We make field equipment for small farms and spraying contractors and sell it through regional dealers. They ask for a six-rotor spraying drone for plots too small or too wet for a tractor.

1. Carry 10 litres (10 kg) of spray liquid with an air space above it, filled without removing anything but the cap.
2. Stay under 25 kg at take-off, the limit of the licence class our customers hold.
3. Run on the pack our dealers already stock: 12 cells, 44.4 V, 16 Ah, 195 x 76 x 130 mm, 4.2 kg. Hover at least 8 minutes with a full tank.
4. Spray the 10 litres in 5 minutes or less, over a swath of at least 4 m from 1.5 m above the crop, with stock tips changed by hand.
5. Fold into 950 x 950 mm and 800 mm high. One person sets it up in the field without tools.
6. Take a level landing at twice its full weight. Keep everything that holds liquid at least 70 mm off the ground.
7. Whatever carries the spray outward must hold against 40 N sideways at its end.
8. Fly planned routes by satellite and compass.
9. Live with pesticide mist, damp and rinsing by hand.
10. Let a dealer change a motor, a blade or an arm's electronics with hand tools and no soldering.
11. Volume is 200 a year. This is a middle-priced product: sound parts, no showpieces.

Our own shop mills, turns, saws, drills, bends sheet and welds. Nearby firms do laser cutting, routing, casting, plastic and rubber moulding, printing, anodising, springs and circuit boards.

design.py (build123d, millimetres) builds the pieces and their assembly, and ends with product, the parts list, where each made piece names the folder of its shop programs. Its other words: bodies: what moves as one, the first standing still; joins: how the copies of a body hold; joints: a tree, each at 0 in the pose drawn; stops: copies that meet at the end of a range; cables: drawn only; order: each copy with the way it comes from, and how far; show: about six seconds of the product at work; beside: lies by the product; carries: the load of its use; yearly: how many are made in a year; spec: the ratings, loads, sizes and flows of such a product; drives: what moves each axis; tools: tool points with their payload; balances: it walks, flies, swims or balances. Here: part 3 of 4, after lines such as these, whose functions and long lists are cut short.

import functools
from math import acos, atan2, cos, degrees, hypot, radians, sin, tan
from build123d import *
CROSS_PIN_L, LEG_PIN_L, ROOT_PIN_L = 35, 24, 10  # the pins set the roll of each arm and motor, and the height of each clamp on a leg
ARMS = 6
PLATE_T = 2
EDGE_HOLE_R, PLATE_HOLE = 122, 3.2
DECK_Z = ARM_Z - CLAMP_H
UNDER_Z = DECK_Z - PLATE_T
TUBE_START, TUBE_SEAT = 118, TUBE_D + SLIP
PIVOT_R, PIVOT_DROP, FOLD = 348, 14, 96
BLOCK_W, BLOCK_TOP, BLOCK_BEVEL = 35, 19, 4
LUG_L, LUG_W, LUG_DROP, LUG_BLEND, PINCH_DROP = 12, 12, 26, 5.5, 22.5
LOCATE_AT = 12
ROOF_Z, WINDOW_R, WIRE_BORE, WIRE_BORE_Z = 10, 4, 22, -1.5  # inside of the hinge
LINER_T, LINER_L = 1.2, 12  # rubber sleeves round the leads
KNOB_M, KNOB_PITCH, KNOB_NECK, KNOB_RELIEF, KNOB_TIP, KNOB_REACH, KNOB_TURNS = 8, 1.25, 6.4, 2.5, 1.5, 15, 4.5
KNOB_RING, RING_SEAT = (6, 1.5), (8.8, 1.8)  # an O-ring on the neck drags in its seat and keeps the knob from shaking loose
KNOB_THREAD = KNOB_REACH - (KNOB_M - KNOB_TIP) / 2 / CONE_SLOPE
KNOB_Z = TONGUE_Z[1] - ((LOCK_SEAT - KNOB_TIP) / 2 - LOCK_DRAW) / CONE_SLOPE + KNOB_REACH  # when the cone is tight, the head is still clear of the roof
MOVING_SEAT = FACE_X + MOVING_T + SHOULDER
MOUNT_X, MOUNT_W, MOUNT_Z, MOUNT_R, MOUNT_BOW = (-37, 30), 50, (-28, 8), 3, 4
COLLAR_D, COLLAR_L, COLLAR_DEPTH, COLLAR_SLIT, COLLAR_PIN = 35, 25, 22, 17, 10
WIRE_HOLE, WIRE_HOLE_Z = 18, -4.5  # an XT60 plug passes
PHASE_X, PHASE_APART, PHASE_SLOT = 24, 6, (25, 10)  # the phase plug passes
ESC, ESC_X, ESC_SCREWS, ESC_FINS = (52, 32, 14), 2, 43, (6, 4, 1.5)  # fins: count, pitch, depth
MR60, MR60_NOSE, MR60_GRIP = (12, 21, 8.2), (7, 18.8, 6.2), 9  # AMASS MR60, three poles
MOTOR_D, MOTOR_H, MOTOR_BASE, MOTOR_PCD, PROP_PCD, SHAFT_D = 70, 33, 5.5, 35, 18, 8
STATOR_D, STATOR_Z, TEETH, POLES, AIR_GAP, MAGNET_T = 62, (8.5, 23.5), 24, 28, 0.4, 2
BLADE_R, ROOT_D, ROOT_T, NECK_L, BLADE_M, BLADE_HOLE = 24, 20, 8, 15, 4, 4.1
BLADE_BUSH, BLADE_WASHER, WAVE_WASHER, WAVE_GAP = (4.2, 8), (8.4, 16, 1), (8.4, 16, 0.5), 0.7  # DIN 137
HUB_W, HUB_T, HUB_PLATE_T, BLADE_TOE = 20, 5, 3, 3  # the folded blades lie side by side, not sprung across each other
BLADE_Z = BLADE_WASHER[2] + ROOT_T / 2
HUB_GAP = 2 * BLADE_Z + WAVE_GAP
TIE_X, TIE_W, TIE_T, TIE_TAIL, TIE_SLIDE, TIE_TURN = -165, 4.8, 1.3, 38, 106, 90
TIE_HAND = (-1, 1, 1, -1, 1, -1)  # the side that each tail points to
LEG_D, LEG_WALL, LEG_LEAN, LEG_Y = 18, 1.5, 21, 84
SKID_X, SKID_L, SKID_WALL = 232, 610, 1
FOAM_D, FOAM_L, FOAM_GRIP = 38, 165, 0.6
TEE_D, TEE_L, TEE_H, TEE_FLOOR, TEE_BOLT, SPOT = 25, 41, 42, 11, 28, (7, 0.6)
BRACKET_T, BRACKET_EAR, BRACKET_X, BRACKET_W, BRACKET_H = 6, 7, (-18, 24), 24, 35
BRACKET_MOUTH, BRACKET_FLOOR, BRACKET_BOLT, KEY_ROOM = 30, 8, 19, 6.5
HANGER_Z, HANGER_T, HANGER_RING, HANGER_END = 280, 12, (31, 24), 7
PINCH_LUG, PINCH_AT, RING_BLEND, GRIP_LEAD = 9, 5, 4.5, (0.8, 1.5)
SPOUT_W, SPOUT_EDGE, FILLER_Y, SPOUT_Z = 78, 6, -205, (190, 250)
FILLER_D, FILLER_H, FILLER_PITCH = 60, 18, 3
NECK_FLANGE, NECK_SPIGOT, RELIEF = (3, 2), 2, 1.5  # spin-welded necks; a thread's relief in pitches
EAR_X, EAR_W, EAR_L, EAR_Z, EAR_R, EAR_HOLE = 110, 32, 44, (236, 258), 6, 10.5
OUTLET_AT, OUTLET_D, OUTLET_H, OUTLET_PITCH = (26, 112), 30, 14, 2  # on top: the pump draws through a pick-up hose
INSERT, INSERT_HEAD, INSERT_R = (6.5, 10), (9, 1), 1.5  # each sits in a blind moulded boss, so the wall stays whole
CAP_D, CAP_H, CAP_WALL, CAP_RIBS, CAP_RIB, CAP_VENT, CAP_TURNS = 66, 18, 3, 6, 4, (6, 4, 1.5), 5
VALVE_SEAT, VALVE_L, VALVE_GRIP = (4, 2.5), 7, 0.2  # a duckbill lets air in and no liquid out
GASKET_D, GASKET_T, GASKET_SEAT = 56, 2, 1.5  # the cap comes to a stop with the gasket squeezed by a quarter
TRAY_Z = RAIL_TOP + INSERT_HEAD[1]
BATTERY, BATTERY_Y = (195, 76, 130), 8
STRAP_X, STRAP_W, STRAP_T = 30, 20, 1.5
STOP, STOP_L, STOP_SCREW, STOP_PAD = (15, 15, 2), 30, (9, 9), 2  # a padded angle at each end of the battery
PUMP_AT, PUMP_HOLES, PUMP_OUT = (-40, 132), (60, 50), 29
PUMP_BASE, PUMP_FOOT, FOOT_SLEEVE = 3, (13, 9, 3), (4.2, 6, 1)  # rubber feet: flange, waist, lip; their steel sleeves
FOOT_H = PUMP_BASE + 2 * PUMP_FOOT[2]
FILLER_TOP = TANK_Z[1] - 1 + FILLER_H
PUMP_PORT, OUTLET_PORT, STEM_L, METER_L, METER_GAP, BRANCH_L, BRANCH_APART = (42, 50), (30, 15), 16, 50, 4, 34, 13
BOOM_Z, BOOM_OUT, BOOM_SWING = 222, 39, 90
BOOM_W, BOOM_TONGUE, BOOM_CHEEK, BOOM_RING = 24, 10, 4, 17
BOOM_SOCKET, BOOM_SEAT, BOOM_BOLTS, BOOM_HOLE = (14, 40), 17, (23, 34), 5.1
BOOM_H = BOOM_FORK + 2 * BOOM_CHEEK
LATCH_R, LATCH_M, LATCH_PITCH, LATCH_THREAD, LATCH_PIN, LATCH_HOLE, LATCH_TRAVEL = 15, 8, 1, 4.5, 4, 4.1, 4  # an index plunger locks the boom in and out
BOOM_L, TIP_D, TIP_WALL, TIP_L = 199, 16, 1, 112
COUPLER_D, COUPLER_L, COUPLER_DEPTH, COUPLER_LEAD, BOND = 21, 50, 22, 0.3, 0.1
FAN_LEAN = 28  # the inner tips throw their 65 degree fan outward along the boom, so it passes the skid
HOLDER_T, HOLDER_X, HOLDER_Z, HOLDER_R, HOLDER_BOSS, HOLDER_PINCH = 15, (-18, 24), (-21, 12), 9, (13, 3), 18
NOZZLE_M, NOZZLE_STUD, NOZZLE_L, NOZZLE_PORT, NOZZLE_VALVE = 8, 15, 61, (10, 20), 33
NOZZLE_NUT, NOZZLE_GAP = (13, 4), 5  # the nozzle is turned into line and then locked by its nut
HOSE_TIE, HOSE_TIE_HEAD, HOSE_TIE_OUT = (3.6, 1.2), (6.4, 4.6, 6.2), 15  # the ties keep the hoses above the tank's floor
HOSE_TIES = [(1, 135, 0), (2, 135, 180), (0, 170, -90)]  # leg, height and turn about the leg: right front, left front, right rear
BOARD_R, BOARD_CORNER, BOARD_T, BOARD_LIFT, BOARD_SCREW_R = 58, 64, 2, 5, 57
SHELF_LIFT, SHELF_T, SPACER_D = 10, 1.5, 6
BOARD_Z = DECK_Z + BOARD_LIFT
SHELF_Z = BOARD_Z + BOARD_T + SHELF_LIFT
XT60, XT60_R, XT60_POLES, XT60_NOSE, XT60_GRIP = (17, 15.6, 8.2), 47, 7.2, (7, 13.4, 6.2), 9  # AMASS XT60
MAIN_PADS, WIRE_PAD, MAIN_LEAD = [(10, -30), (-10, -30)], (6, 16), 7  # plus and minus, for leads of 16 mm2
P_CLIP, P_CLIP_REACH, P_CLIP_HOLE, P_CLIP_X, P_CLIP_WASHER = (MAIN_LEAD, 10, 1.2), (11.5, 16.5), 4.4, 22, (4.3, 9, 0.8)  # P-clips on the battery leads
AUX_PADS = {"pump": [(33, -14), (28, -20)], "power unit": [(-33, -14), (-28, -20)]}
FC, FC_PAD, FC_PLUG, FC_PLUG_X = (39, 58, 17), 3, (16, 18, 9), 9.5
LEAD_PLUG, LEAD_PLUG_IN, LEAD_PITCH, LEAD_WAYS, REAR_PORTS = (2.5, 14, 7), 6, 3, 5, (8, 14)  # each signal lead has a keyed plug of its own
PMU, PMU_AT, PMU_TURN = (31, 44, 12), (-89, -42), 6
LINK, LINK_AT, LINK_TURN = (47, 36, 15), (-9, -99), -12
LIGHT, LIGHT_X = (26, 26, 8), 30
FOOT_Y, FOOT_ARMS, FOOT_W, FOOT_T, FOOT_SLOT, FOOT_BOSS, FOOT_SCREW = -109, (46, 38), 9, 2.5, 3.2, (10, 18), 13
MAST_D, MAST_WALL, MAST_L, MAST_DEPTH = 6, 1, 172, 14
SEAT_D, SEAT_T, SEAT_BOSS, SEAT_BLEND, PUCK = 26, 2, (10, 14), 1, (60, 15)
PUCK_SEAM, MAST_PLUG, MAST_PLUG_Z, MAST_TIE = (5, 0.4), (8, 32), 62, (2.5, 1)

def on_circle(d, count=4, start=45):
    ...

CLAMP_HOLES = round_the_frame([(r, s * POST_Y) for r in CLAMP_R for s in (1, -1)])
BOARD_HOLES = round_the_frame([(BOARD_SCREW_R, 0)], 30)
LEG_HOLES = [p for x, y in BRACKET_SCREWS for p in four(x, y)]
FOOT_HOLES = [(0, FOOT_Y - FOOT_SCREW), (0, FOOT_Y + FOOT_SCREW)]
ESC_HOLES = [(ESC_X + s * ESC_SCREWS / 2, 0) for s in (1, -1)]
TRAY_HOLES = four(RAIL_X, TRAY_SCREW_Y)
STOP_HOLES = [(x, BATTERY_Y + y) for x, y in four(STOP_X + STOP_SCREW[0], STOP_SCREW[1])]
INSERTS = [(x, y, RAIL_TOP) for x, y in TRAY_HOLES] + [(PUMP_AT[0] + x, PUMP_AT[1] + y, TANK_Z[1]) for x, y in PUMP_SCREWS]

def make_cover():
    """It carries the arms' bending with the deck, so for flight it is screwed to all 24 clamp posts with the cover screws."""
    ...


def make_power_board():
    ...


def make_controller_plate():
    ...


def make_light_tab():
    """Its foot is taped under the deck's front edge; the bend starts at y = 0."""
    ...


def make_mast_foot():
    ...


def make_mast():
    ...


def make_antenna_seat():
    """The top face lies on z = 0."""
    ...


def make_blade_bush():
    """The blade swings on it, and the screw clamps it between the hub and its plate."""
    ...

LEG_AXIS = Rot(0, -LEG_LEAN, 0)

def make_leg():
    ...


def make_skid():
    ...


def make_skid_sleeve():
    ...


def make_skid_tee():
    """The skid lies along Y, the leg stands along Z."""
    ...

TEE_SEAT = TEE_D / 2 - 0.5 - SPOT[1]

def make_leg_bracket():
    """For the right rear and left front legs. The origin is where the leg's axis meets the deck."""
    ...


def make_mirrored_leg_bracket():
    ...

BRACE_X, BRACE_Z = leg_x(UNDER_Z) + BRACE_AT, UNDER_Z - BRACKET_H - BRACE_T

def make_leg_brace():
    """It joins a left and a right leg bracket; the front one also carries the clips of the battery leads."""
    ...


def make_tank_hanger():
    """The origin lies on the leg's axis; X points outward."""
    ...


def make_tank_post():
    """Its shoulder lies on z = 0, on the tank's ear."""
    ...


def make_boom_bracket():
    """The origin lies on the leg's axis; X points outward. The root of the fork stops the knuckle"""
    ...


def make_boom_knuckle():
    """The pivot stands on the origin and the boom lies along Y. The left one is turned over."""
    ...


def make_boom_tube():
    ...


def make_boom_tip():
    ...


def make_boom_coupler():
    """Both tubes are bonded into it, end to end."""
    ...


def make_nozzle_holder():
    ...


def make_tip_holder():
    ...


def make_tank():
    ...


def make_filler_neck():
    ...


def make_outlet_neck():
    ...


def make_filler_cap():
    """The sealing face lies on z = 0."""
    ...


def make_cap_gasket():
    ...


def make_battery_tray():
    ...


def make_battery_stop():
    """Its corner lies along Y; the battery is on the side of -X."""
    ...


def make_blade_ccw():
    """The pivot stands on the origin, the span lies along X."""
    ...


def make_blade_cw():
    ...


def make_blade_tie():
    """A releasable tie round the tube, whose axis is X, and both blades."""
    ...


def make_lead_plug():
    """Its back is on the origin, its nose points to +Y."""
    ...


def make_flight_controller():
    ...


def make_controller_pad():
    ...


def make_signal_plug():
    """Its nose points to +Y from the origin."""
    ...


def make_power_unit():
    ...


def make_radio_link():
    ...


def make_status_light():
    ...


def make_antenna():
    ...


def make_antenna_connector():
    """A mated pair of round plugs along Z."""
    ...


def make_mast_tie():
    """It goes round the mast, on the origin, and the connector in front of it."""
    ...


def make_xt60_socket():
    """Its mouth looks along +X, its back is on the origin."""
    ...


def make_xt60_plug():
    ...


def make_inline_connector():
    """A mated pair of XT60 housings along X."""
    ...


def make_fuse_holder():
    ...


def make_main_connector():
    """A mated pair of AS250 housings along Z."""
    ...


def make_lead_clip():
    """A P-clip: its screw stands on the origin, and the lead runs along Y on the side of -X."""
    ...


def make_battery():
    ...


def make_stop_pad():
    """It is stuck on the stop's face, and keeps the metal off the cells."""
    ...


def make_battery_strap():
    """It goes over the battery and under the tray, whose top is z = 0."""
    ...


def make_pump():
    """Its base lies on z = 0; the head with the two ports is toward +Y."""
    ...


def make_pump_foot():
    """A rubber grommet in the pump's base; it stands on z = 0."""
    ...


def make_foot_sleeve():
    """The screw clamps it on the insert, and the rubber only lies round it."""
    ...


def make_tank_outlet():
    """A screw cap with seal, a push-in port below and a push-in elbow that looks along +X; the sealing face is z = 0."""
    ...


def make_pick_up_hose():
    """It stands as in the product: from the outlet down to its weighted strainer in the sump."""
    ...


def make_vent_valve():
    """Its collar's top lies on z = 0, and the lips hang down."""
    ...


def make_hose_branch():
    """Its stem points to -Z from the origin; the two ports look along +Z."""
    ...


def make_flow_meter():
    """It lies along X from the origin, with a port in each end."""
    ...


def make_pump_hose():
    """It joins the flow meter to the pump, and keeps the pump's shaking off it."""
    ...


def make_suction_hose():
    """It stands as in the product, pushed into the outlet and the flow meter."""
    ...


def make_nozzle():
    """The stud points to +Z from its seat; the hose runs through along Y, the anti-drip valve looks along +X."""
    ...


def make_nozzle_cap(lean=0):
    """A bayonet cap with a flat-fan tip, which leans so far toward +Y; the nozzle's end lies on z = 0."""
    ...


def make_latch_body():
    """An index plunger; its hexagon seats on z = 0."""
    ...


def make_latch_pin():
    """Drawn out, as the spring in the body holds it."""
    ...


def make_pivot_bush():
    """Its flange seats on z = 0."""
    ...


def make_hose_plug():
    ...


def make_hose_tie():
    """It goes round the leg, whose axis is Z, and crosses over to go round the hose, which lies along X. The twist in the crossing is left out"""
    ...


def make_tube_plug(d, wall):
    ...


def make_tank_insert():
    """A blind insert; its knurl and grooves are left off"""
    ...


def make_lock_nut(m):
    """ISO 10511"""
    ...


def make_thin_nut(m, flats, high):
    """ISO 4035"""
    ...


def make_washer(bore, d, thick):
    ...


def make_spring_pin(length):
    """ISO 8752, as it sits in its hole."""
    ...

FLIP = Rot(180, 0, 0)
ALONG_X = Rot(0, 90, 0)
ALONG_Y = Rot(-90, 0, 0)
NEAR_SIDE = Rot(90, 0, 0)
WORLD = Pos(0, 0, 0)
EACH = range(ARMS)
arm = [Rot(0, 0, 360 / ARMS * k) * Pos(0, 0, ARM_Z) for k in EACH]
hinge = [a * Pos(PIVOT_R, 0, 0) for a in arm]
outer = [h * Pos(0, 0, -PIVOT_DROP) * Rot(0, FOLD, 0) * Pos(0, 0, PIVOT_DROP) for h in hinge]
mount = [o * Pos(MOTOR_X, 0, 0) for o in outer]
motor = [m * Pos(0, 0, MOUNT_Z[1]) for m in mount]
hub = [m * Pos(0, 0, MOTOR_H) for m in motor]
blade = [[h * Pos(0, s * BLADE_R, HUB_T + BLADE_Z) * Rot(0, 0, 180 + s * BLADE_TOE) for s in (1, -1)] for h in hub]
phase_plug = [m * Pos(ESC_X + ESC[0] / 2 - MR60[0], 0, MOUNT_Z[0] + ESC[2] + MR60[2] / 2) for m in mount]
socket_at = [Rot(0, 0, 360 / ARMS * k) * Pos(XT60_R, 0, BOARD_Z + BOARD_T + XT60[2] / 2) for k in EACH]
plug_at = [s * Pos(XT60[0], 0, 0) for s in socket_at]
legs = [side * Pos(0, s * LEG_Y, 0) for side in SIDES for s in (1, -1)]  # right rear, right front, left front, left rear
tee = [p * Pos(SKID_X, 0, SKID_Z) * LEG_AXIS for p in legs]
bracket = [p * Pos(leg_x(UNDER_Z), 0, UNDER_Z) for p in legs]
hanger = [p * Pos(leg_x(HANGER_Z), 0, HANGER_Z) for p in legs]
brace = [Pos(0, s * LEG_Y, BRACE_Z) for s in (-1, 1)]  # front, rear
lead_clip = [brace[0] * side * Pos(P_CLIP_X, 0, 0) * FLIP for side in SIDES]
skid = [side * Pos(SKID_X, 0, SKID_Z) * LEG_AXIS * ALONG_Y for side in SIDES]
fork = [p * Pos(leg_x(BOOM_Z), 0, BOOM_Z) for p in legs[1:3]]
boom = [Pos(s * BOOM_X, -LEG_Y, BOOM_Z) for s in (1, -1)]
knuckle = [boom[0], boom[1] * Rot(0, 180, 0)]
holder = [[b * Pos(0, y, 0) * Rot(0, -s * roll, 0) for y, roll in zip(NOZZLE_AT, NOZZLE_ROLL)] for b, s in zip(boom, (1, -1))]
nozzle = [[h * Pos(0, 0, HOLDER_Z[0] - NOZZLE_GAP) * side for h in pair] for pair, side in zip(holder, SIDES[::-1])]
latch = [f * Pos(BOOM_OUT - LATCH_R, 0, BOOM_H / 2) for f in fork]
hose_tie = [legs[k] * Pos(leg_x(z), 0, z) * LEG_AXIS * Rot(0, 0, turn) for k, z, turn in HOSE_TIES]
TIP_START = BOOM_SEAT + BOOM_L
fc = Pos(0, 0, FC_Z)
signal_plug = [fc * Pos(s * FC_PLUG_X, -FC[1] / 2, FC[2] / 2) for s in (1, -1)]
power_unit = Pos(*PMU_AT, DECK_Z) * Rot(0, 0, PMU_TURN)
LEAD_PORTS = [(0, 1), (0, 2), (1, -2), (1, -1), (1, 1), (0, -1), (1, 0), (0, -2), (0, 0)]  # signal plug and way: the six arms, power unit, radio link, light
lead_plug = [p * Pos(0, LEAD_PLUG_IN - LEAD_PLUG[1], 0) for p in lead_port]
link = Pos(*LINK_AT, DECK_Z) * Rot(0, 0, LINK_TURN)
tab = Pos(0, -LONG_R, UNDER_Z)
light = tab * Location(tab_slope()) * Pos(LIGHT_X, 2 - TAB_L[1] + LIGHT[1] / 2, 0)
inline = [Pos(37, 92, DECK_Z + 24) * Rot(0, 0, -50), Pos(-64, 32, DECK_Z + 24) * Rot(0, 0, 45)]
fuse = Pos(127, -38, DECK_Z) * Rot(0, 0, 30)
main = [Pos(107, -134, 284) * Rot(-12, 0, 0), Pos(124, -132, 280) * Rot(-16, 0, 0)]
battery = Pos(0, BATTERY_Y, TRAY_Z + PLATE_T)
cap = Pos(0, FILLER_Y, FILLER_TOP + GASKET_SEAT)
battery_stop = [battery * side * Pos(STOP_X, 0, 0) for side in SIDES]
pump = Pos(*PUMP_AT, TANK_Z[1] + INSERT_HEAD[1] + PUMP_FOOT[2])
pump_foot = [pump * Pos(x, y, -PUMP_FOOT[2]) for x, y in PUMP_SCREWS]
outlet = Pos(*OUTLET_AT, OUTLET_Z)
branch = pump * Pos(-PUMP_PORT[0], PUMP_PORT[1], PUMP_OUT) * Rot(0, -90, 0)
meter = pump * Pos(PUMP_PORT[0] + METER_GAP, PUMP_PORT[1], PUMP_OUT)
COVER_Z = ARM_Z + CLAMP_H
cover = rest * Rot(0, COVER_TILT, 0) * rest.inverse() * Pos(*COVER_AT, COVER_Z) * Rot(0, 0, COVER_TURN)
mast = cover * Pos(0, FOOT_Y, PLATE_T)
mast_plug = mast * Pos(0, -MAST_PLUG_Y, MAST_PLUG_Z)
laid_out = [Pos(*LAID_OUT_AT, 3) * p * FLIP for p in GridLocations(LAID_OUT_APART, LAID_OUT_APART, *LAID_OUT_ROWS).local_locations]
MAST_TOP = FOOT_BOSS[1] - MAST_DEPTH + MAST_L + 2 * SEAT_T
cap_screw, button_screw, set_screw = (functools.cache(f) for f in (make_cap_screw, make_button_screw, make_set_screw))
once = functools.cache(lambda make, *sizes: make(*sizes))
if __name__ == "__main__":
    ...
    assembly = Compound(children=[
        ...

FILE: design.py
        *[h * Pos(x, y, HUB_T + HUB_GAP + HUB_PLATE_T) * cap_screw(3, 25) for h in hub for x, y in on_circle(PROP_PCD)],  # Hub screw
        *[b * once(make_blade_cw) for pair in blade[0::2] for b in pair],  # Blade CW
        *[b * make_blade_ccw() for pair in blade[1::2] for b in pair],  # Blade CCW
        *[b * Pos(0, 0, z) * once(make_washer, *BLADE_WASHER) for pair in blade for b in pair for z in (-BLADE_Z, ROOT_T / 2)],  # Blade washer
        *[b * Pos(0, 0, BLADE_Z) * once(make_washer, *WAVE_WASHER) for pair in blade for b in pair],  # Wave washer
        *[b * Pos(0, 0, -BLADE_Z) * once(make_blade_bush) for pair in blade for b in pair],  # Blade bush
        *[b * Pos(0, 0, HUB_GAP - BLADE_Z + HUB_PLATE_T) * button_screw(BLADE_M, 18) for pair in blade for b in pair],  # Blade screw
        *[m * Pos(TIE_X, 0, 0) * Rot(0, 0, 90 - 90 * s) * once(make_blade_tie) for m, s in zip(mount, TIE_HAND)],  # Blade tie
        *[b * once(make_leg_bracket) for b in bracket[0::2]],  # Leg bracket
        *[b * once(make_mirrored_leg_bracket) for b in bracket[1::2]],  # Mirrored leg bracket
        *[Pos(x, y, DECK_Z) * cap_screw(3, 8) for x, y in LEG_HOLES],  # Bracket screw
        *[b * once(make_leg_brace) for b in brace],  # Leg brace
        *[b * Pos(s * BRACE_X, 0, 0) * FLIP * cap_screw(4, 12) for b in brace for s in (1, -1)],  # Brace screw
        *[p * once(make_lead_clip) for p in lead_clip],  # Lead clip
        *[p * Pos(0, 0, 2 * P_CLIP[2]) * once(make_washer, *P_CLIP_WASHER) for p in lead_clip],  # Clip washer
        *[p * Pos(0, 0, 2 * P_CLIP[2] + P_CLIP_WASHER[2]) * button_screw(4, 8) for p in lead_clip],  # Clip screw
        *[t * Pos(0, 0, TEE_FLOOR) * once(make_leg) for t in tee],  # Leg
        *[b * LEG_AXIS * Pos(0, s * BRACKET_W / 2, -BRACKET_BOLT) * Rot(-90 * s, 0, 0) * cap_screw(3, 25) for b, s in zip(bracket, (1, -1, 1, -1))],  # Leg screw
        *[t * once(make_skid_tee) for t in tee],  # Skid tee
        *[t * Pos(TEE_SEAT, 0, z) * ALONG_X * cap_screw(3, 25) for t in tee for z in (0, TEE_BOLT)],  # Tee screw
        *[s * Pos(0, 0, -SKID_L / 2) * once(make_skid) for s in skid],  # Skid
        *[s * Pos(0, 0, z) * once(make_skid_sleeve) for s in skid for z in (SKID_L / 2 - FOAM_L, -SKID_L / 2)],  # Skid sleeve
        *[s * end * Pos(0, 0, SKID_L / 2) * once(make_tube_plug, LEG_D, SKID_WALL) for s in skid for end in (WORLD, FLIP)],  # Skid plug
        *[h * once(make_tank_hanger) for h in hanger],  # Tank hanger
        *[p * Pos(x, -LUG_W / 2, 0) * NEAR_SIDE * cap_screw(3, 12) for places, x in ((hanger, HANGER_RING[0] / 2 + PINCH_AT), (fork, -BOOM_RING - PINCH_AT)) for p in places],  # Leg pinch screw
        *[p * ALONG_Y * once(make_spring_pin, LEG_PIN_L) for p in hanger + fork],  # Leg pin
        *[p * Pos(EAR_X, 0, EAR_Z[1]) * once(make_tank_post) for p in legs],  # Tank post
        *[p * Pos(EAR_X, 0, EAR_Z[0]) * FLIP * once(make_washer, 5.3, 15, 1.2) for p in legs],  # Tank washer
        *[p * Pos(EAR_X, 0, EAR_Z[0] - 1.2) * FLIP * cap_screw(5, 50) for p in legs],  # Tank bolt
        make_tank(),  # Tank-1
        Pos(0, FILLER_Y, FILLER_TOP) * make_filler_neck(),  # Filler neck-1
        outlet * make_outlet_neck(),  # Outlet neck-1
        *[Pos(*p) * once(make_tank_insert) for p in INSERTS],  # Tank insert
        *[Pos(x, y, TRAY_Z + PLATE_T) * button_screw(4, 10) for x, y in TRAY_HOLES],  # Insert screw
        cap * Pos(0, 0, -GASKET_T) * make_cap_gasket(),  # Cap gasket-1
        cap * make_filler_cap(),  # Filler cap-1
        cap * Pos(0, 0, VALVE_SEAT[1]) * make_vent_valve(),  # Vent valve-1
        outlet * make_tank_outlet(),  # Tank outlet-1
        make_pick_up_hose(),  # Pick-up hose-1
        pump * make_pump(),  # Pump-1
        *[p * once(make_pump_foot) for p in pump_foot],  # Pump foot
        *[p * once(make_foot_sleeve) for p in pump_foot],  # Foot sleeve
        *[p * Pos(0, 0, FOOT_H + FOOT_SLEEVE[2]) * cap_screw(4, 16) for p in pump_foot],  # Pump screw
        meter * Pos(-METER_GAP - STEM_L, 0, 0) * ALONG_X * make_pump_hose(),  # Pump hose-1
        meter * make_flow_meter(),  # Flow meter-1
        make_suction_hose(),  # Suction hose-1
        branch * make_hose_branch(),  # Hose branch-1
        Pos(0, 0, TRAY_Z) * make_battery_tray(),  # Battery tray-1
        *[p * once(make_battery_stop) for p in battery_stop],  # Battery stop
        *[p * once(make_stop_pad) for p in battery_stop],  # Stop pad
        *[Pos(x, y, TRAY_Z + PLATE_T + STOP[2]) * button_screw(3, 10) for x, y in STOP_HOLES],  # Stop screw
        *[Pos(x, y, TRAY_Z) * FLIP * once(make_lock_nut, 3) for x, y in STOP_HOLES],  # Stop nut
        battery * make_battery(),  # Battery-1
        *[battery * Pos(s * STRAP_X, 0, 0) * once(make_battery_strap) for s in (1, -1)],  # Battery strap
        *[f * once(make_boom_bracket) for f in fork],  # Boom bracket
        *[k * once(make_boom_knuckle) for k in knuckle],  # Boom knuckle
        *[b * end * Pos(0, 0, BOOM_TONGUE / 2) * once(make_pivot_bush) for b in boom for end in (WORLD, FLIP)],  # Boom bush
        *[p * once(make_latch_body) for p in latch],  # Latch body
        *[p * once(make_latch_pin) for p in latch],  # Latch pin
        *[b * Pos(0, 0, BOOM_H / 2) * cap_screw(5, 30) for b in boom],  # Boom bolt
        *[b * Pos(0, 0, -BOOM_H / 2) * FLIP * once(make_lock_nut, 5) for b in boom],  # Boom nut
        *[b * Pos(0, BOOM_SEAT, 0) * ALONG_Y * once(make_boom_tube) for b in boom],  # Boom tube
        *[b * Pos(BOOM_W / 2, y, 0) * ALONG_X * cap_screw(3, 35) for b in boom for y in BOOM_BOLTS],  # Boom screw
        *[b * Pos(-BOOM_W / 2, y, 0) * ALONG_X * FLIP * once(make_lock_nut, 3) for b in boom for y in BOOM_BOLTS],  # Boom screw nut
        *[b * Pos(0, TIP_START - COUPLER_DEPTH, 0) * ALONG_Y * once(make_boom_coupler) for b in boom],  # Boom coupler

        *[b * Pos(0, TIP_START, 0) * ALONG_Y * once(make_boom_tip) for b in boom],  # Boom tip
        *[b * Pos(0, TIP_START + TIP_L, 0) * ALONG_Y * once(make_tube_plug, TIP_D, TIP_WALL) for b in boom],  # Boom plug
        *[pair[0] * once(make_nozzle_holder) for pair in holder],  # Nozzle holder
        *[pair[1] * once(make_tip_holder) for pair in holder],  # Tip holder
        *[h * Pos(HOLDER_PINCH, 0, HOLDER_Z[1]) * cap_screw(3, 25) for pair in holder for h in pair],  # Holder screw
        *[h * Pos(0, 0, d / 2 + 6) * set_screw(5, 6) for pair in holder for h, d in zip(pair, (LEG_D, TIP_D))],  # Holder set screw
        *[h * Pos(0, 0, HOLDER_Z[0]) * FLIP * once(make_thin_nut, NOZZLE_M, *NOZZLE_NUT) for pair in holder for h in pair],  # Nozzle nut
        *[pair[0] * once(make_nozzle) for pair in nozzle],  # Inner nozzle
        *[pair[0] * Pos(0, 0, HOLDER_Z[0] - NOZZLE_GAP - NOZZLE_L) * once(make_nozzle_cap, FAN_LEAN) for pair in holder],  # Inner nozzle cap
        *[pair[1] * once(make_nozzle) for pair in nozzle],  # Nozzle
        *[pair[1] * Pos(0, 0, -NOZZLE_L) * once(make_nozzle_cap) for pair in nozzle],  # Nozzle cap
        *[pair[1] * Pos(0, s * NOZZLE_PORT[1], -NOZZLE_PORT[0]) * Rot(-90 * s, 0, 0) * once(make_hose_plug) for pair, s in zip(nozzle, (-1, 1))],  # Hose plug
        *[p * once(make_hose_tie) for p in hose_tie],  # Hose tie
        Pos(0, 0, BOARD_Z) * make_power_board(),  # Power board-1
        *[Pos(x, y, DECK_Z) * once(make_washer, PLATE_HOLE, SPACER_D, BOARD_LIFT) for x, y in BOARD_HOLES],  # Short spacer
        *[Pos(x, y, BOARD_Z + BOARD_T) * once(make_washer, PLATE_HOLE, SPACER_D, SHELF_LIFT) for x, y in BOARD_HOLES],  # Long spacer
        Pos(0, 0, SHELF_Z) * make_controller_plate(),  # Controller plate-1
        *[Pos(x, y, SHELF_Z + SHELF_T) * cap_screw(3, 25) for x, y in BOARD_HOLES],  # Board screw
        *[Pos(x, y, UNDER_Z) * FLIP * once(make_lock_nut, 3) for x, y in BOARD_HOLES],  # Board nut
        *[s * once(make_xt60_socket) for s in socket_at],  # Power socket
        *[p * once(make_xt60_plug) for p in plug_at],  # Power plug
        fc * Pos(0, 0, -FC_PAD) * make_controller_pad(),  # Controller pad-1
        fc * make_flight_controller(),  # Flight controller-1
        *[p * once(make_signal_plug) for p in signal_plug],  # Signal plug
        *[p * once(make_lead_plug) for p in lead_plug],  # Lead plug
        power_unit * make_power_unit(),  # Power unit-1
        link * make_radio_link(),  # Radio link-1
        tab * make_light_tab(),  # Light tab-1
        light * make_status_light(),  # Status light-1
        *[p * once(make_inline_connector) for p in inline],  # Inline connector
        fuse * make_fuse_holder(),  # Fuse holder-1
        main[0] * once(make_main_connector),  # Plus connector-1
        main[1] * once(make_main_connector),  # Minus connector-1
        cover * make_cover(),  # Cover-1
        mast * make_mast_foot(),  # Mast foot-1
        *[cover * Pos(x, y, 0) * FLIP * button_screw(3, 10) for x, y in FOOT_HOLES],  # Foot screw
        *[cover * Pos(x, y, PLATE_T + FOOT_T) * once(make_lock_nut, 3) for x, y in FOOT_HOLES],  # Foot nut
        mast * Pos(0, 0, FOOT_BOSS[1] - MAST_DEPTH) * make_mast(),  # Mast-1
        mast * Pos(0, 0, MAST_TOP) * make_antenna_seat(),  # Antenna seat-1
        mast * Pos(0, 0, MAST_TOP) * make_antenna(),  # Antenna-1
        mast_plug * make_antenna_connector(),  # Antenna connector-1
        mast * Pos(0, 0, MAST_PLUG_Z) * make_mast_tie(),  # Mast tie-1
        *[p * cap_screw(3, 8) for p in laid_out],  # Cover screw
    ])


# ---------------------------------------------------------------- product

def at(place, x=0, y=0, z=0):
    return [round(v, 3) for v in (place * Pos(x, y, z)).position]


def way(place, x=0, y=0, z=0):
    return [round(v, 5) for v in ((place * Pos(x, y, z)).position - place.position).normalized()]


def copies(name, k, each=1):
    """The copies of a piece on station k, which has that many of them."""
    return [f"{name}-{k * each + i + 1}" for i in range(each)]


def one(name, k):
    return f"{name}-{k + 1}"


def put(names, place=WORLD, toward=(0, 0, 1), travel=40):
    return {"put": [names] if isinstance(names, str) else names, "from": way(place, *toward), "travel": travel}


def blades(k):
    return copies("Blade CCW" if k % 2 else "Blade CW", k // 2, 2)


def made(folder, material, finish):
    return {"folder": folder, "material": material, "finish": finish}


def unit(name, finish, material, grams, **more):
    return {"bought": name, "finish": finish, "material": material, "grams": grams, **more}


def thread(male, d, pitch, start, end):
    return {"male": male, "d": d, "pitch": pitch, "from": list(start), "to": list(end)}


UP, DOWN, OUT, IN, LEFT, RIGHT = (0, 0, 1), (0, 0, -1), (1, 0, 0), (-1, 0, 0), (0, 1, 0), (0, -1, 0)
LAMINATE, ALLOY, STAINLESS = "phenolic laminate", "aluminium 6061-T6", "stainless steel 303"
CARBON, NATURAL, ANODISED, BLACK = "#26262a plastic", "#e6e5d8 plastic", "black anodised", "black zinc-flake steel"
MOTOR = "brushless outrunner motor 6215, 180 KV, 12 cells, 2000 W"
NOZZLE = "flat-fan spray nozzle 110-015 with anti-drip valve and bayonet cap, 8 mm push-in, stainless M8 stud"
INNER_NOZZLE = "off-centre flat-fan spray nozzle 65-015, 28 deg off its axis, with anti-drip valve and bayonet cap, 8 mm push-in, stainless M8 stud"
PUMP = "self-priming brushless diaphragm pump 48 V 60 W, 5 l/min, 5 bar, with driver, bypass safety valve and sleeved rubber feet"
LATCH = "index plunger M8x1, pin 4, travel 4, short thread, stainless"

pieces = {
    "Deck": made("deck", LAMINATE, CARBON),
    "Cover": made("cover", LAMINATE, "#3a3b44 plastic"),
    "Controller plate": made("controller_plate", LAMINATE, CARBON),
    "Battery tray": made("battery_tray", LAMINATE, CARBON),
    "Lower clamp": made("lower_clamp", ALLOY, ANODISED),
    "Upper clamp": made("upper_clamp", ALLOY, ANODISED),
    "Inner tube": made("inner_tube", "carbon fibre", CARBON),
    "Outer tube": made("outer_tube", "carbon fibre", CARBON),
    "Root bush": made("root_bush", ALLOY, ANODISED),
    "Fixed half": made("fixed_half", ALLOY, ANODISED),
    "Moving half": made("moving_half", ALLOY, ANODISED),
    "Hinge pin": made("hinge_pin", STAINLESS, "stainless steel"),
    "Lock knob": {**made("lock_knob", "stainless steel 420", "stainless steel"), "threads": [thread(True, KNOB_M, KNOB_PITCH, (0, 0, -KNOB_RELIEF), (0, 0, -KNOB_THREAD))]},
    "Motor mount": made("motor_mount", ALLOY, ANODISED),
    "Mount lid": made("mount_lid", "aluminium 5052-H32", ANODISED),
    "Hub": made("hub", ALLOY, ANODISED),
    "Hub plate": made("hub_plate", ALLOY, ANODISED),
    "Blade bush": made("blade_bush", STAINLESS, "stainless steel"),
    "Leg bracket": made("leg_bracket", ALLOY, ANODISED),
    "Mirrored leg bracket": made("mirrored_leg_bracket", ALLOY, ANODISED),
    "Leg brace": made("leg_brace", ALLOY, ANODISED),
    "Leg": made("leg", ALLOY, ANODISED),
    "Skid": made("skid", ALLOY, ANODISED),
    "Skid tee": made("skid_tee", ALLOY, ANODISED),
    "Skid sleeve": made("skid_sleeve", "foam", "black foam"),
    "Battery stop": made("battery_stop", ALLOY, ANODISED),
    "Tank hanger": made("tank_hanger", ALLOY, ANODISED),
    "Tank post": made("tank_post", ALLOY, ANODISED),
    "Tank": made("tank", "HDPE", NATURAL),
    **{name: {**made(folder, "HDPE", NATURAL), "threads": [thread(True, d, pitch, (0, 0, 0), (0, 0, NECK_FLANGE[1] + RELIEF * pitch - height))]} for name, folder, d, pitch, height in (
        ("Filler neck", "filler_neck", FILLER_D, FILLER_PITCH, FILLER_H), ("Outlet neck", "outlet_neck", OUTLET_D, OUTLET_PITCH, OUTLET_H))},
    "Filler cap": {**made("filler_cap", "PP", "white plastic"), "threads": [thread(False, FILLER_D, FILLER_PITCH, (0, 0, -RELIEF * FILLER_PITCH), (0, 0, CAP_WALL - CAP_H))]},
    "Cap gasket": made("cap_gasket", "rubber EPDM", "black rubber"),
    "Boom bracket": made("boom_bracket", ALLOY, ANODISED),
    "Boom knuckle": made("boom_knuckle", ALLOY, ANODISED),
    "Boom tube": made("boom_tube", LAMINATE, CARBON),
    "Boom tip": made("boom_tip", LAMINATE, CARBON),
    "Boom coupler": made("boom_coupler", ALLOY, ANODISED),
    "Nozzle holder": made("nozzle_holder", ALLOY, ANODISED),
    "Tip holder": made("tip_holder", ALLOY, ANODISED),
    "Power board": made("power_board", "FR4", "black"),
    "Light tab": made("light_tab", "aluminium 5052-H32", ANODISED),
    "Mast foot": made("mast_foot", ALLOY, "aluminium"),
    "Mast": made("mast", LAMINATE, CARBON),
    "Antenna seat": made("antenna_seat", ALLOY, "aluminium"),
    "Motor base": unit(MOTOR, ANODISED, "aluminium", 55, threads=[thread(False, 4, 0.7, (x, y, 0), (x, y, MOTOR_BASE)) for x, y in on_circle(MOTOR_PCD)]),
    "Motor stator": unit(MOTOR, "copper", "copper on silicon steel", 190),
    "Motor bearing": unit(MOTOR, "steel", "bearing steel", 7),
    "Motor bell": unit(MOTOR, ANODISED, "aluminium, steel and magnets", 115, threads=[thread(False, 3, 0.5, (x, y, MOTOR_H), (x, y, MOTOR_H - 8)) for x, y in on_circle(PROP_PCD)]),
    "Speed controller": unit("brushless speed controller 80 A, 12 cells, field-oriented, potted, supply current limited to 39 A, with MR60 socket", "black plastic", "aluminium and epoxy", 75,
                             threads=[thread(False, 3, 0.5, (x - ESC_X, y, 0), (x - ESC_X, y, 6)) for x, y in ESC_HOLES]),
    "Phase plug": unit("MR60 cable plug, three poles, 60 A", "#e0a416 plastic", "nylon and brass", 5),
    "Blade CW": unit("folding propeller blade 23 x 8.8 inch, clockwise", "#25232b plastic", "carbon-filled nylon", 38),
    "Blade CCW": unit("folding propeller blade 23 x 8.8 inch, anticlockwise", "#25232b plastic", "carbon-filled nylon", 38),
    "Blade washer": unit("plastic washer M8, 8.4 x 16 x 1, thin, nylon", "black plastic", "pa66", 0.17),
    **{name: unit(f"slotted spring pin ISO 8752 3 x {length}, heavy duty, stainless", "stainless steel", "stainless spring steel 301", grams) for name, length, grams in (
        ("Cross pin", CROSS_PIN_L, 1.2), ("Leg pin", LEG_PIN_L, 0.8), ("Root pin", ROOT_PIN_L, 0.33))},
    **{name: unit("flanged plain bush 5 x 7 x 5, flange 11, plastic", "dark grey plastic", "filled pa6 with solid lubricant", 0.22) for name in ("Hinge bush", "Boom bush")},
    "Latch body": unit(LATCH, "stainless steel", "stainless steel", 4, threads=[thread(True, LATCH_M, LATCH_PITCH, (0, 0, 0), (0, 0, -LATCH_THREAD))]),
    "Latch pin": unit(LATCH, "black plastic", "stainless steel pin with a pa6 knob", 3),
    "Hinge grommet": unit("rubber cable sleeve, bore 18, wall 1.2, 13 long", "black rubber", "rubber CR", 1),
    "Mount grommet": unit("rubber cable sleeve, bore 16, wall 1.2, 12 long", "black rubber", "rubber CR", 0.8),
    "Lead clip": unit("nylon P-clip 7 mm, 10 wide, M4, black", "black plastic", "pa6", 0.7, flexible=True),
    "Blade tie": unit("releasable cable tie 4.8 x 300, nylon, 220 N", "white plastic", "pa66", 2, flexible=True),
    "Mast tie": unit("cable tie 2.5 x 100, nylon, 80 N", "white plastic", "pa66", 0.3, flexible=True),
    "Hose tie": unit("cable tie 3.6 x 140, nylon, UV-stabilised, 180 N", "black plastic", "pa66", 0.7, flexible=True),
    "Skid plug": unit("tube end plug, for tube dia. 18 x 1", "black plastic", "polyethylene", 1.2),
    "Boom plug": unit("tube end plug, for tube dia. 16 x 1", "black plastic", "polyethylene", 1),
    "Tank insert": unit("closed-end heat-set insert M4 x 11 for polyethylene, flanged, knurled and grooved, stainless", "stainless steel", "stainless steel", 2, threads=[thread(False, 4, 0.7, (0, 0, INSERT_HEAD[1]), (0, 0, INSERT_HEAD[1] - INSERT[1]))]),
    "Tank washer": unit("large washer ISO 7093 M5, stainless", "stainless steel", "stainless steel", 1.5),
    "Tank outlet": unit("tank outlet cap M30 x 2 with seal, 12 mm push-in port and swivel elbow", "black plastic", "PP", 16, threads=[thread(False, OUTLET_D, OUTLET_PITCH, (0, 0, 0), (0, 0, 3 - OUTLET_H))]),
    "Pick-up hose": unit("polyurethane pick-up hose 12 x 8 with weighted strainer", "clear", "TPU", 33, flexible=True),
    "Vent valve": unit("duckbill vent valve 4 mm, opens at 3 mbar", "black rubber", "rubber FKM", 0.1),
    "Pump": unit(PUMP, "black plastic", "aluminium and PP", 390),
    "Pump foot": unit(PUMP, "black rubber", "rubber EPDM", 1),
    "Foot sleeve": unit(PUMP, "stainless steel", "stainless steel", 1.6),
    "Flow meter": unit("turbine flow meter 5 V, 0.3 to 6 l/min, 12 mm push-in", "black plastic", "pom", 25),
    "Hose branch": unit("push-in Y connector with stem, 8 mm tube, 10 bar", "black plastic", "pbt", 12),
    "Suction hose": unit("polyurethane hose 12 x 8", "clear", "TPU", 11.6, flexible=True),
    "Pump hose": unit("polyurethane hose 12 x 8", "clear", "TPU", 2.7, flexible=True),
    "Hose plug": unit("push-in blanking plug, 8 mm", "black plastic", "pbt", 1),
    **{name: unit(kind, "black plastic", "pom", 28, threads=[thread(True, NOZZLE_M, 1.25, (0, 0, 0), (0, 0, NOZZLE_STUD))]) for name, kind in (("Nozzle", NOZZLE), ("Inner nozzle", INNER_NOZZLE))},
    "Inner nozzle cap": unit(INNER_NOZZLE, "#1f7a52 plastic", "pom", 8),
    "Nozzle cap": unit(NOZZLE, "#1f7a52 plastic", "pom", 8),
    "Battery": unit("lithium polymer battery pack 12 cells, 44.4 V, 16 Ah, 15 C, with 200 A slow-blow fuse, protection board and thermistor", "black plastic", "lithium pouch cells", 4200),
    "Stop pad": unit("self-adhesive sponge rubber strip 15 x 2, 30 long", "black foam", "foam", 0.2),
    "Battery strap": unit("hook-and-loop battery strap 20 x 500", "black fabric", "fabric", 12, flexible=True),
    "Deck grommet": unit("oval cable grommet for a 44 x 24 opening in 2 mm sheet", "black rubber", "rubber EPDM", 2),
    "Short spacer": unit("nylon spacer M3 x 5, plain, outside 6", "black plastic", "nylon", 0.15),
    "Long spacer": unit("nylon spacer M3 x 10, plain, outside 6", "black plastic", "nylon", 0.3),
    "Power socket": unit("XT60PW-F board socket, 60 A", "#e0a416 plastic", "nylon and brass", 4),
    "Power plug": unit("XT60 cable plug, 60 A", "#e0a416 plastic", "nylon and brass", 4),
    "Inline connector": unit("XT60 cable connector, mated pair, 60 A", "#e0a416 plastic", "nylon and brass", 8),
    "Fuse holder": unit("inline blade fuse holder with fuse 58 V 5 A", "#c8102e plastic", "PVC", 9),
    "Plus connector": unit("AS250 anti-spark connector, mated pair, 250 A, red", "#b3122e plastic", "nylon and brass", 30),
    "Minus connector": unit("AS250 connector, mated pair, 250 A, black", "black plastic", "nylon and brass", 30),
    "Controller pad": unit("double-sided foam mounting pad, 3 mm", "black foam", "foam", 1),
    "Flight controller": unit("flight controller with inertial sensors and barometer, 9 V 3 W", "#e4e6e8 paint", "aluminium", 46),
    "Signal plug": unit("keyed signal plug with five lead sockets", "#23263a plastic", "nylon", 4),
    "Lead plug": unit("keyed lead plug, latching, 3 A", "black plastic", "nylon", 0.4),
    "Antenna connector": unit("round CAN cable connector, 4 pins, mated pair", "black plastic", "nylon and brass", 3),
    "Power unit": unit("flight controller power unit, 3 to 12 cells in, 9 V 3 A out", "#b9bcb8 paint", "aluminium", 36),
    "Radio link": unit("radio receiver and data link 2.4 GHz, 5 V 2 W", "#e8e6ea plastic", "ABS", 30),
    "Status light": unit("status light module 5 V 1 W", "#a9aaa6 plastic", "PC", 13),
    "Antenna": unit("satellite receiver and compass puck, CAN, 5 V 0.5 W", "#ecebe0 plastic", "ABS", 37),
    "Pin clip": {"bought": "DIN6799 4"},
    "Knob ring": {"bought": "ORING 6x1.5"},
    **{name: {"bought": size, "finish": BLACK} for name, size in {
        "Clamp screw": "ISO4762 M3x30", "Pinch screw": "ISO4762 M3x12", "Cross bolt": "ISO4762 M3x40", "Cross nut": "ISO10511 M3",
        "Motor screw": "ISO4762 M4x8", "Hub screw": "ISO4762 M3x25", "Blade screw": "ISO7380 M4x18",
        "Leg pinch screw": "ISO4762 M3x12", "Boom bolt": "ISO4762 M5x30", "Boom nut": "ISO10511 M5", "Boom screw": "ISO4762 M3x35", "Boom screw nut": "ISO10511 M3",
        "Holder set screw": "ISO4026 M5x6", "Board screw": "ISO4762 M3x25", "Board nut": "ISO10511 M3", "Foot screw": "ISO7380 M3x10", "Foot nut": "ISO10511 M3",
        "Cover screw": "ISO4762 M3x8", "Stop screw": "ISO7380 M3x10", "Stop nut": "ISO10511 M3"}.items()},
    **{name: {"bought": size, "finish": "stainless steel"} for name, size in {
        "Lid screw": "ISO7380 M3x6", "Bracket screw": "ISO4762 M3x8", "Tank bolt": "ISO4762 M5x50", "Insert screw": "ISO7380 M4x10", "Holder screw": "ISO4762 M3x25",
        "Leg screw": "ISO4762 M3x25", "Tee screw": "ISO4762 M3x25", "Wave washer": "DIN137 M8", "Brace screw": "ISO4762 M4x12", "Clip washer": "ISO7089 M4", "Clip screw": "ISO7380 M4x8",
        "Pump screw": "ISO4762 M4x16", "Nozzle nut": "ISO4035 M8"}.items()},
}
pieces["Fixed half"]["threads"] = [thread(False, KNOB_M, KNOB_PITCH, (0, 0, BLOCK_TOP - RING_SEAT[1]), (0, 0, ROOF_Z))]

bodies, joins, joints, stops, drives, cables, order = {"frame": []}, [], [], [], [], [], []
BLADE_SWING = 90 + BLADE_TOE
UNLOCKED = 360 * KNOB_TURNS

for k in EACH:
    n = k + 1
    h, o, m = hinge[k], outer[k], mount[k]
    pinch, lid_screws, washers = copies("Pinch screw", k, 3), copies("Lid screw", k, 6), copies("Blade washer", k, 4)
    pins, bushes = copies("Cross pin", k, 2), copies("Hinge bush", k, 2)
    fixed_motor = [one("Motor base", k), one("Motor stator", k), *copies("Motor bearing", k, 2)]
    bodies[f"outer arm {n}"] = [one("Moving half", k), one("Outer tube", k), one("Motor mount", k), one("Mount lid", k), one("Speed controller", k), *pinch[1:],
                                *pins, *bushes, one("Phase plug", k), one("Hinge grommet", k), one("Mount grommet", k), *lid_screws, *fixed_motor, *copies("Motor screw", k, 4)]
    bodies[f"knob {n}"] = [one("Lock knob", k), one("Knob ring", k)]
    bodies[f"propeller {n}"] = [one("Motor bell", k), one("Hub", k), one("Hub plate", k), *copies("Hub screw", k, 4), *washers,
                                *[c for name in ("Blade screw", "Blade bush", "Wave washer") for c in copies(name, k, 2)]]
    bodies[f"tie {n}"] = [one("Blade tie", k)]
    joins += [[one("Inner tube", k), c, "clamp"] for c in copies("Upper clamp", k, 2) + copies("Lower clamp", k, 2)]
    joins += [[one("Inner tube", k), one("Fixed half", k), "clamp"], [one("Outer tube", k), one("Moving half", k), "clamp"], [one("Outer tube", k), one("Motor mount", k), "clamp"],
              [one("Root bush", k), one("Inner tube", k), "glue"], [pins[0], one("Moving half", k), "press"], [pins[1], one("Motor mount", k), "press"], [one("Power socket", k), "Power board-1", "solder"],
              [one("Hinge grommet", k), one("Moving half", k), "press"], [one("Mount grommet", k), one("Motor mount", k), "press"],
              [one("Power plug", k), one("Power socket", k), "press"], [one("Phase plug", k), one("Speed controller", k), "press"]]  # a plug's sprung contacts hold it
    joins += [[c, one("Moving half", k), "press"] for c in bushes] + [[c, half, "press"] for c, half in zip(copies("Root pin", k, 2), copies("Lower clamp", k, 2))]
    opened = {f"lock {n}": UNLOCKED, f"fold {n}": FOLD}
    untied = {**opened, f"untie {n}.slide": TIE_SLIDE, f"untie {n}.turn": TIE_TURN}
    joints += [
        {"name": f"lock {n}", "type": "screw", "on": "frame", "moves": f"knob {n}", "at": at(h, z=BLOCK_TOP), "axis": UP, "pitch": KNOB_PITCH,
         "range": [360 * (BLOCK_TOP - KNOB_Z) / KNOB_PITCH, 360 * KNOB_THREAD / KNOB_PITCH], "comes_out": True},
        {"name": f"fold {n}", "type": "hinge", "on": "frame", "moves": f"outer arm {n}", "at": at(h, z=-PIVOT_DROP), "axis": way(h, y=-1), "range": [0, FOLD],
         "after": {f"lock {n}": UNLOCKED}, "holds_by": [one("Lock knob", k), one("Moving half", k)]},
        {"name": f"rotor {n}", "type": "hinge", "on": f"outer arm {n}", "moves": f"propeller {n}", "at": at(motor[k]), "axis": way(m, z=1), "after": untied},
        {"name": f"untie {n}", "type": "turn-slide", "on": f"outer arm {n}", "moves": f"tie {n}", "at": at(m, TIE_X), "axis": way(m, x=-1), "about": way(m, x=TIE_HAND[k]),
         "range": {"slide": [0, TIE_SLIDE], "turn": [0, TIE_TURN]}, "after": {f"untie {n}.slide": TIE_SLIDE}, "loose": True}]
    stops += [{"joint": f"fold {n}", "at": end, "between": [one("Moving half", k), one("Fixed half", k)]} for end in (0, FOLD)]
    for i, (side, s) in enumerate((("a", -1), ("b", 1))):
        bodies[f"blade {n}{side}"] = [blades(k)[i]]
        joints.append({"name": f"spread {n}{side}", "type": "hinge", "on": f"propeller {n}", "moves": f"blade {n}{side}", "at": at(blade[k][i]), "axis": way(m, z=s),
                       "range": [0, 2 * BLADE_SWING], "after": untied, "holds_by": [washers[2 * i + 1], blades(k)[i]]})
        stops += [{"joint": f"spread {n}{side}", "at": end, "between": [blades(k)[i], one("Hub", k)]} for end in (0, 2 * BLADE_SWING)]
    drives.append({"joint": f"rotor {n}", "by": [one("Motor stator", k), one("Motor bell", k)], "rated": 1.6, "peak": 2.7, "speed": 30600})  # 5100 rpm: what the battery gives six motors

for i, side in enumerate(("right", "left")):
    bodies[f"{side} boom"] = [one(name, i) for name in (
        "Boom knuckle", "Boom tube", "Boom coupler", "Boom tip", "Boom plug", "Nozzle holder", "Tip holder", "Hose plug", "Inner nozzle", "Inner nozzle cap", "Nozzle", "Nozzle cap")] + [
        c for name in ("Boom screw", "Boom screw nut", "Holder screw", "Holder set screw", "Nozzle nut", "Boom bush") for c in copies(name, i, 2)]
    bodies[f"{side} latch"] = [one("Latch pin", i)]
    joins += [[c, one("Boom knuckle", i), "press"] for c in copies("Boom bush", i, 2)] + [[one("Leg pin", 4 + i), one("Boom bracket", i), "press"]]
    joins += [[one("Boom tube", i), one("Boom coupler", i), "glue"], [one("Boom tip", i), one("Boom coupler", i), "glue"], [one("Boom bracket", i), one("Leg", i + 1), "clamp"],
              [one("Nozzle holder", i), one("Boom tube", i), "clamp"], [one("Tip holder", i), one("Boom tip", i), "clamp"]]
    joins += [[c, one("Skid", i), "press"] for c in copies("Skid sleeve", i, 2)]
    joins += [[c, one("Skid", i), "press"] for c in copies("Skid plug", i, 2)] + [[one("Boom plug", i), one("Boom tip", i), "press"]]  # the plugs hold by ribs
    joins += [[one("Hose plug", i), one("Nozzle", i), "press"]]  # held by a push-in collet
    joints.append({"name": f"{side} latch", "type": "slide", "on": "frame", "moves": f"{side} latch", "at": at(latch[i]), "axis": UP, "range": [0, LATCH_TRAVEL]})
    joints.append({"name": f"{side} boom", "type": "hinge", "on": "frame", "moves": f"{side} boom", "at": at(boom[i]), "axis": (DOWN, UP)[i], "range": [0, BOOM_SWING],
                   "after": {f"lock {3 * i + 1}": UNLOCKED, f"fold {3 * i + 1}": FOLD, f"{side} latch": LATCH_TRAVEL}, "holds_by": [one("Latch pin", i), one("Boom knuckle", i)]})
    stops += [{"joint": f"{side} boom", "at": end, "between": [one("Boom knuckle", i), one("Boom bracket", i)]} for end in (0, BOOM_SWING)]

side_x, side_y, normal = (Vector(way(cover, *v)) for v in (OUT, LEFT, UP))
about = Vector(normal.Y - side_y.Z, side_x.Z - normal.X, side_y.X - side_x.Y).normalized()
COVER_SWING = degrees(acos((side_x.X + side_y.Y + normal.Z - 1) / 2))
COVER_LIFT = 45
shift = Vector(0, 0, COVER_Z) - cover.position
COVER_DROP = shift.dot(about) / about.Z
shift -= Vector(0, 0, COVER_DROP)
pole = cover.position + shift / 2 + about.cross(shift) / (2 * tan(radians(COVER_SWING / 2)))

COVER_SCREWS = copies("Cover screw", 0, len(CLAMP_HOLES))
bodies["cap"] = ["Filler cap-1", "Cap gasket-1", "Vent valve-1"]
bodies["cover"] = ["Cover-1", "Mast foot-1", "Mast-1", "Antenna seat-1", "Antenna-1", "Antenna connector-1", "Mast tie-1", *copies("Foot screw", 0, 2), *copies("Foot nut", 0, 2)]
joints += [
    {"name": "filler", "type": "screw", "on": "frame", "moves": "cap", "at": at(cap), "axis": UP, "pitch": FILLER_PITCH, "range": [0, 360 * CAP_TURNS], "comes_out": True},
    {"name": "cover", "type": "turn-slide", "on": "frame", "moves": "cover", "at": list(pole), "axis": UP, "about": list(about),
     "range": {"slide": [0, COVER_LIFT], "turn": [0, COVER_SWING]}, "after": {"cover.slide": COVER_LIFT}, "loose": True}]
joins += [[one("Tank hanger", k), one("Leg", k), "clamp"] for k in range(4)] + [[one("Leg pin", k), one("Tank hanger", k), "press"] for k in range(4)]
joins += [[one("Hose tie", i), one("Leg", k), "tie"] for i, (k, _, _) in enumerate(HOSE_TIES)]
joins += [["Mast tie-1", "Mast-1", "tie"], ["Mast tie-1", "Antenna connector-1", "tie"], ["Vent valve-1", "Filler cap-1", "press"]]
joins += [["Deck grommet-1", "Deck-1", "snap"], ["Cap gasket-1", "Filler cap-1", "press"], ["Mast-1", "Mast foot-1", "glue"], ["Mast-1", "Antenna seat-1", "glue"]]
joins += [[a, b, "press"] for a, b in (  # each is held by a push-in collet and sealed by its O-ring
    ("Pick-up hose-1", "Tank outlet-1"), ("Suction hose-1", "Tank outlet-1"), ("Suction hose-1", "Flow meter-1"), ("Pump hose-1", "Flow meter-1"), ("Pump hose-1", "Pump-1"), ("Hose branch-1", "Pump-1"))]
joins += [[c, "Tank-1", "weld"] for c in ("Filler neck-1", "Outlet neck-1")]
joins += [[c, "Tank-1", "press"] for c in copies("Tank insert", 0, 8)]  # pressed in hot: the plastic flows into their knurl
joins += [[c, "Flight controller-1", "press"] for c in copies("Signal plug", 0, 2)]  # they latch
LEAD_HOSTS = [one("Signal plug", i) for i, _ in LEAD_PORTS] + ["Flight controller-1"] * len(REAR_PORTS) + ["Power unit-1"]
joins += [[one("Lead plug", k), host, "press"] for k, host in enumerate(LEAD_HOSTS)]  # they latch
joins += [[c, "Battery-1", "tie"] for c in copies("Battery strap", 0, 2)]  # drawn tight and closed by hook and loop
joins += [[a, b, "glue"] for a, b in (  # double-sided acrylic tape, which can be cut to change the unit
    ("Controller pad-1", "Controller plate-1"), ("Flight controller-1", "Controller pad-1"), ("Power unit-1", "Deck-1"), ("Radio link-1", "Deck-1"), ("Light tab-1", "Deck-1"), ("Fuse holder-1", "Deck-1"),
    ("Status light-1", "Light tab-1"), ("Antenna-1", "Antenna seat-1"), ("Stop pad-1", "Battery stop-1"), ("Stop pad-2", "Battery stop-2"))]

# Supply rails
#   44.4 V, 72 A in loaded hover, 235 A for seconds: battery with its 200 A slow-blow fuse, 16 mm2 leads, AS250 pair (250 A), power board (240 A).
#     The red AS250 is the main switch: pulling it cuts every drive.
#   44.4 V, 12 A in hover, 39 A for seconds, six times: XT60 socket and plug, 14 AWG pair through the arm, 80 A speed controller that limits its supply to 39 A, MR60 plug, three phase leads, motor.
#   44.4 V, 1.4 A: power board with a 10 A fuse for the lead, 5 A service fuse, XT60 pair, pump with its own driver.
#   44.4 V, 0.3 A: power board with a 3 A fuse, XT60 pair, power unit, which gives 9 V, 3 A to the flight controller and 5 V to the antenna; the controller feeds radio link, light and flow meter with 5 V.
# Signals, each a twisted pair or screened lead with its own return: the flight controller's pulse outputs go to the six speed controllers and the pump;
#   its inputs come from the radio link, the antenna (CAN, through the power unit) and the flow meter. The motors have no encoder or brake; the pilot's disarm command stops them.
# Leads that lie side by side are drawn one by one, without their braided sleeve; a twisted pair is drawn as one lead
RED, DARK, PALE, HOSE = "#a3162b rubber", "black rubber", "#d8d2cc rubber", "clear"


def via(body, place, point, heading=None):
    return [body, at(place, *point)] + ([way(place, *heading)] if heading else [])


def free(*points):
    return [["frame", list(p)] for p in points]


def lead(d, finish, *points):
    cables.append({"d": d, "finish": finish, "through": list(points)})


SIGNAL_WAYS = [  # from the controller's plugs to each arm's tube
    [(36, -68, 500), (66, -44, 500), (84, -8, 498)], [(38, -62, 504), (60, -18, 504), (57, 34, 504), (47, 70, 499)],
    [(-36, -62, 504), (-60, -22, 503), (-57, 24, 504), (-46, 70, 499)], [(-30, -72, 498), (-62, -68, 497), (-84, -22, 496)],
    [(-12, -70, 505), (-28, -75, 505), (-42, -80, 499)], [(16, -73, 496), (32, -77, 497), (44, -81, 497)]]

for k in EACH:
    a, h, o, m, body = arm[k], hinge[k], outer[k], mount[k], f"outer arm {k + 1}"
    top = MOUNT_Z[0] + ESC[2]

    def down_the_arm(y, land):
        """Under the cross bolt, over the knuckle and under the cross pin."""
        low = WIRE_HOLE_Z
        return [via("frame", a, (TUBE_START + 4, y, -1), OUT), via("frame", h, (-60, y, low), OUT), via("frame", h, (-24, y, low), OUT), via("frame", h, (-3, y, -1), OUT), via(body, o, (3, y, -1), OUT),
                via(body, o, (MOVING_SEAT + LOCATE_AT, y, low), OUT), via(body, m, (MOUNT_X[0] - COLLAR_L, y, low), OUT), via(body, m, (MOUNT_X[0] + LINER_L / 2, y, low), OUT), via(body, m, (land, 1.5 * y, top), (1, 0, -2))]

    for s, colour in ((1, RED), (-1, DARK)):
        lead(3.5, colour, via("frame", plug_at[k], (XT60_GRIP, s * XT60_POLES / 2, 0), OUT), *down_the_arm(3.2 * s, -20))
    lead(2, PALE, via("frame", lead_plug[k], (0, 0, 0), RIGHT), *free(*SIGNAL_WAYS[k]), *down_the_arm(0, -20))
    for y in (-PHASE_APART, 0, PHASE_APART):  # the loop lets the lid come down far enough to pull the plug
        lead(2.6, DARK, via(body, phase_plug[k], (-MR60_GRIP, y, 0), IN), via(body, m, (-8, y, top + 2), IN), via(body, m, (-15, y, -5), UP), via(body, m, (-8, y, 2), OUT),
             via(body, m, (PHASE_X - 8, y, 0), OUT), via(body, m, (PHASE_X, y, MOUNT_Z[1]), UP), via(body, motor[k], (PHASE_X, y, STATOR_Z[0] - 2), UP))

MAIN_WAYS = [[(34, -114, 421), (66, -116, 408), (86, -119, 364)], [(12, -120, 412), (44, -112, 404), (68, -104, 384), (84, -106, 352), (110, -113, 330)]]  # from the clips to the connectors
for (x, y), colour, joint, clip, points, s in zip(MAIN_PADS, (RED, DARK), main, lead_clip, MAIN_WAYS, (1, -1)):
    gripped = [via("frame", clip, (-P_CLIP_REACH[0], s * along, P_CLIP[0] / 2 + P_CLIP[2]), (0, s, 0)) for along in (-P_CLIP[1] / 2, P_CLIP[1] / 2)]
    lead(MAIN_LEAD, colour, via("frame", WORLD, (x, y, BOARD_Z), DOWN), *gripped, *free(*points), via("frame", joint, (0, 0, 24), DOWN))
    lead(MAIN_LEAD, colour, via("frame", joint, (0, 0, -24), DOWN), *free((135 - 8 * s, -128, 232 - 4 * (1 - s)), (160 - 4 * s, -112, 262), (152 - 4 * s, -70, 320)),
         via("frame", battery, (BATTERY[0] / 2, 10 * s, 70), IN))

PAD_Z = BOARD_Z + BOARD_T + 1
(pump_plus, pump_minus), (unit_plus, unit_minus) = AUX_PADS.values()
lead(2.6, RED, via("frame", WORLD, (*pump_plus, PAD_Z), (1, -0.2, 0.2)), *free((70, -22, 480)), via("frame", fuse, (-12, 0, 5), OUT))
lead(2.6, RED, via("frame", fuse, (-12, 5, 9), IN), *free((96, -24, 498), (92, 20, 503), (70, 62, 500)), via("frame", inline[0], (12, 3.6, 0), IN))
lead(2.6, DARK, via("frame", WORLD, (*pump_minus, PAD_Z), (1, -0.2, 0.2)), *free((66, -18, 483), (84, 4, 494), (78, 36, 497), (62, 62, 496)), via("frame", inline[0], (12, -3.6, 0), IN))
for s, colour in ((1, RED), (-1, DARK)):
    lead(2.6, colour, via("frame", inline[0], (-12, 3.6 * s, 0), IN), *free((8, 128 + 3 * s, 497), (-24 - 3 * s, 142, 478), (-32 + 4 * s, 136, 400)), via("frame", pump, (4 * s, -25, PUMP_OUT + 23), DOWN))
    lead(2.6, colour, via("frame", WORLD, (*(unit_plus if s > 0 else unit_minus), PAD_Z), (-1, -0.1, 0.2)), *free((-68, -18 - 3 * s, 484), (-86 - 3 * s, -4, 496)), via("frame", inline[1], (-12, 3.6 * s, 0), OUT))
    lead(2.6, colour, via("frame", inline[1], (12, 3.6 * s, 0), OUT), *free((-66, 66 + 3 * s, 490), (-92 - 3 * s, 48, 484), (-99 - 3 * s, 10, 497)), via("frame", power_unit, (-4 * s, PMU[1] / 2, 6), RIGHT))
unit_plug, link_plug, light_plug, pump_plug, meter_plug, antenna_plug = [via("frame", p, (0, 0, 0), LEFT) for p in lead_plug[ARMS:]]
lead(2.5, DARK, via("frame", power_unit, (PMU[0] / 2, 4, 8), OUT), *free((-54, -46, 490), (-36, -64, 492), (-18, -70, 496)), unit_plug)
lead(2.5, DARK, via("frame", link, (8, LINK[1] / 2, 10), LEFT), link_plug)

lead(2.5, DARK, via("frame", link, (LINK[0] / 2, 6, 10), OUT), *[via("frame", link, p) for p in ((30, 8, 17), (21, 8, 20), (14, -4, 17), (11, -17, 17), (16, -23, 17), (23, -14, 17))],
     via("frame", link, (20, 2, LINK[2]), (0, 1, -0.3)))  # the link's aerial, folded back on its lid
lead(2.5, DARK, via("frame", light, (0, LIGHT[1] / 2, 5), LEFT), *free((28, -118, 478), (22, -84, 490)), light_plug)
lead(2, PALE, via("frame", pump, (0, -15, PUMP_OUT + 23), UP), *free((-22, 142, 400), (REAR_PORTS[0], 138, 476), (12, 80, 494)), pump_plug)
lead(2, PALE, via("frame", meter, (METER_L / 2, 0, 11), UP), *free((22, 164, 400), (REAR_PORTS[1], 138, 476), (20, 80, 494)), meter_plug)
lead(3, DARK, via("cover", mast, (0, -PUCK[0] / 2 - 5, MAST_TOP + 5), RIGHT), *[via("cover", mast, p) for p in ((4, -46, 166), (2, -16, 142), (-9, -7, 120), (-9, -5, 98))],
     via("cover", mast_plug, (0, 0, MAST_PLUG[1] / 2), DOWN))
# The lower lead goes round the cover's edge, between two arms when the cover is on its seat, and is as long as it then needs to be.
lead(3, DARK, via("cover", mast_plug, (0, 0, -MAST_PLUG[1] / 2), DOWN), *[via("cover", cover, p) for p in (
    (12, -112, 32), (30, -94, 14), (46, -70, 5), (78, -57, 4), (100, -57, 5), (117, -66, 2), (104, -68, -3), (55, -85, -9))], *free((-58, -50, 497)), antenna_plug)

# Spray circuit: strainer in the sump, pick-up hose, outlet, flow meter, pump, branch, and on each boom the inner nozzle, then the outer one.
right_tie, left_tie, rear_tie = [via("frame", p, (0, -HOSE_TIE_OUT, 0), heading) for p, heading in zip(hose_tie, (OUT, IN, OUT))]
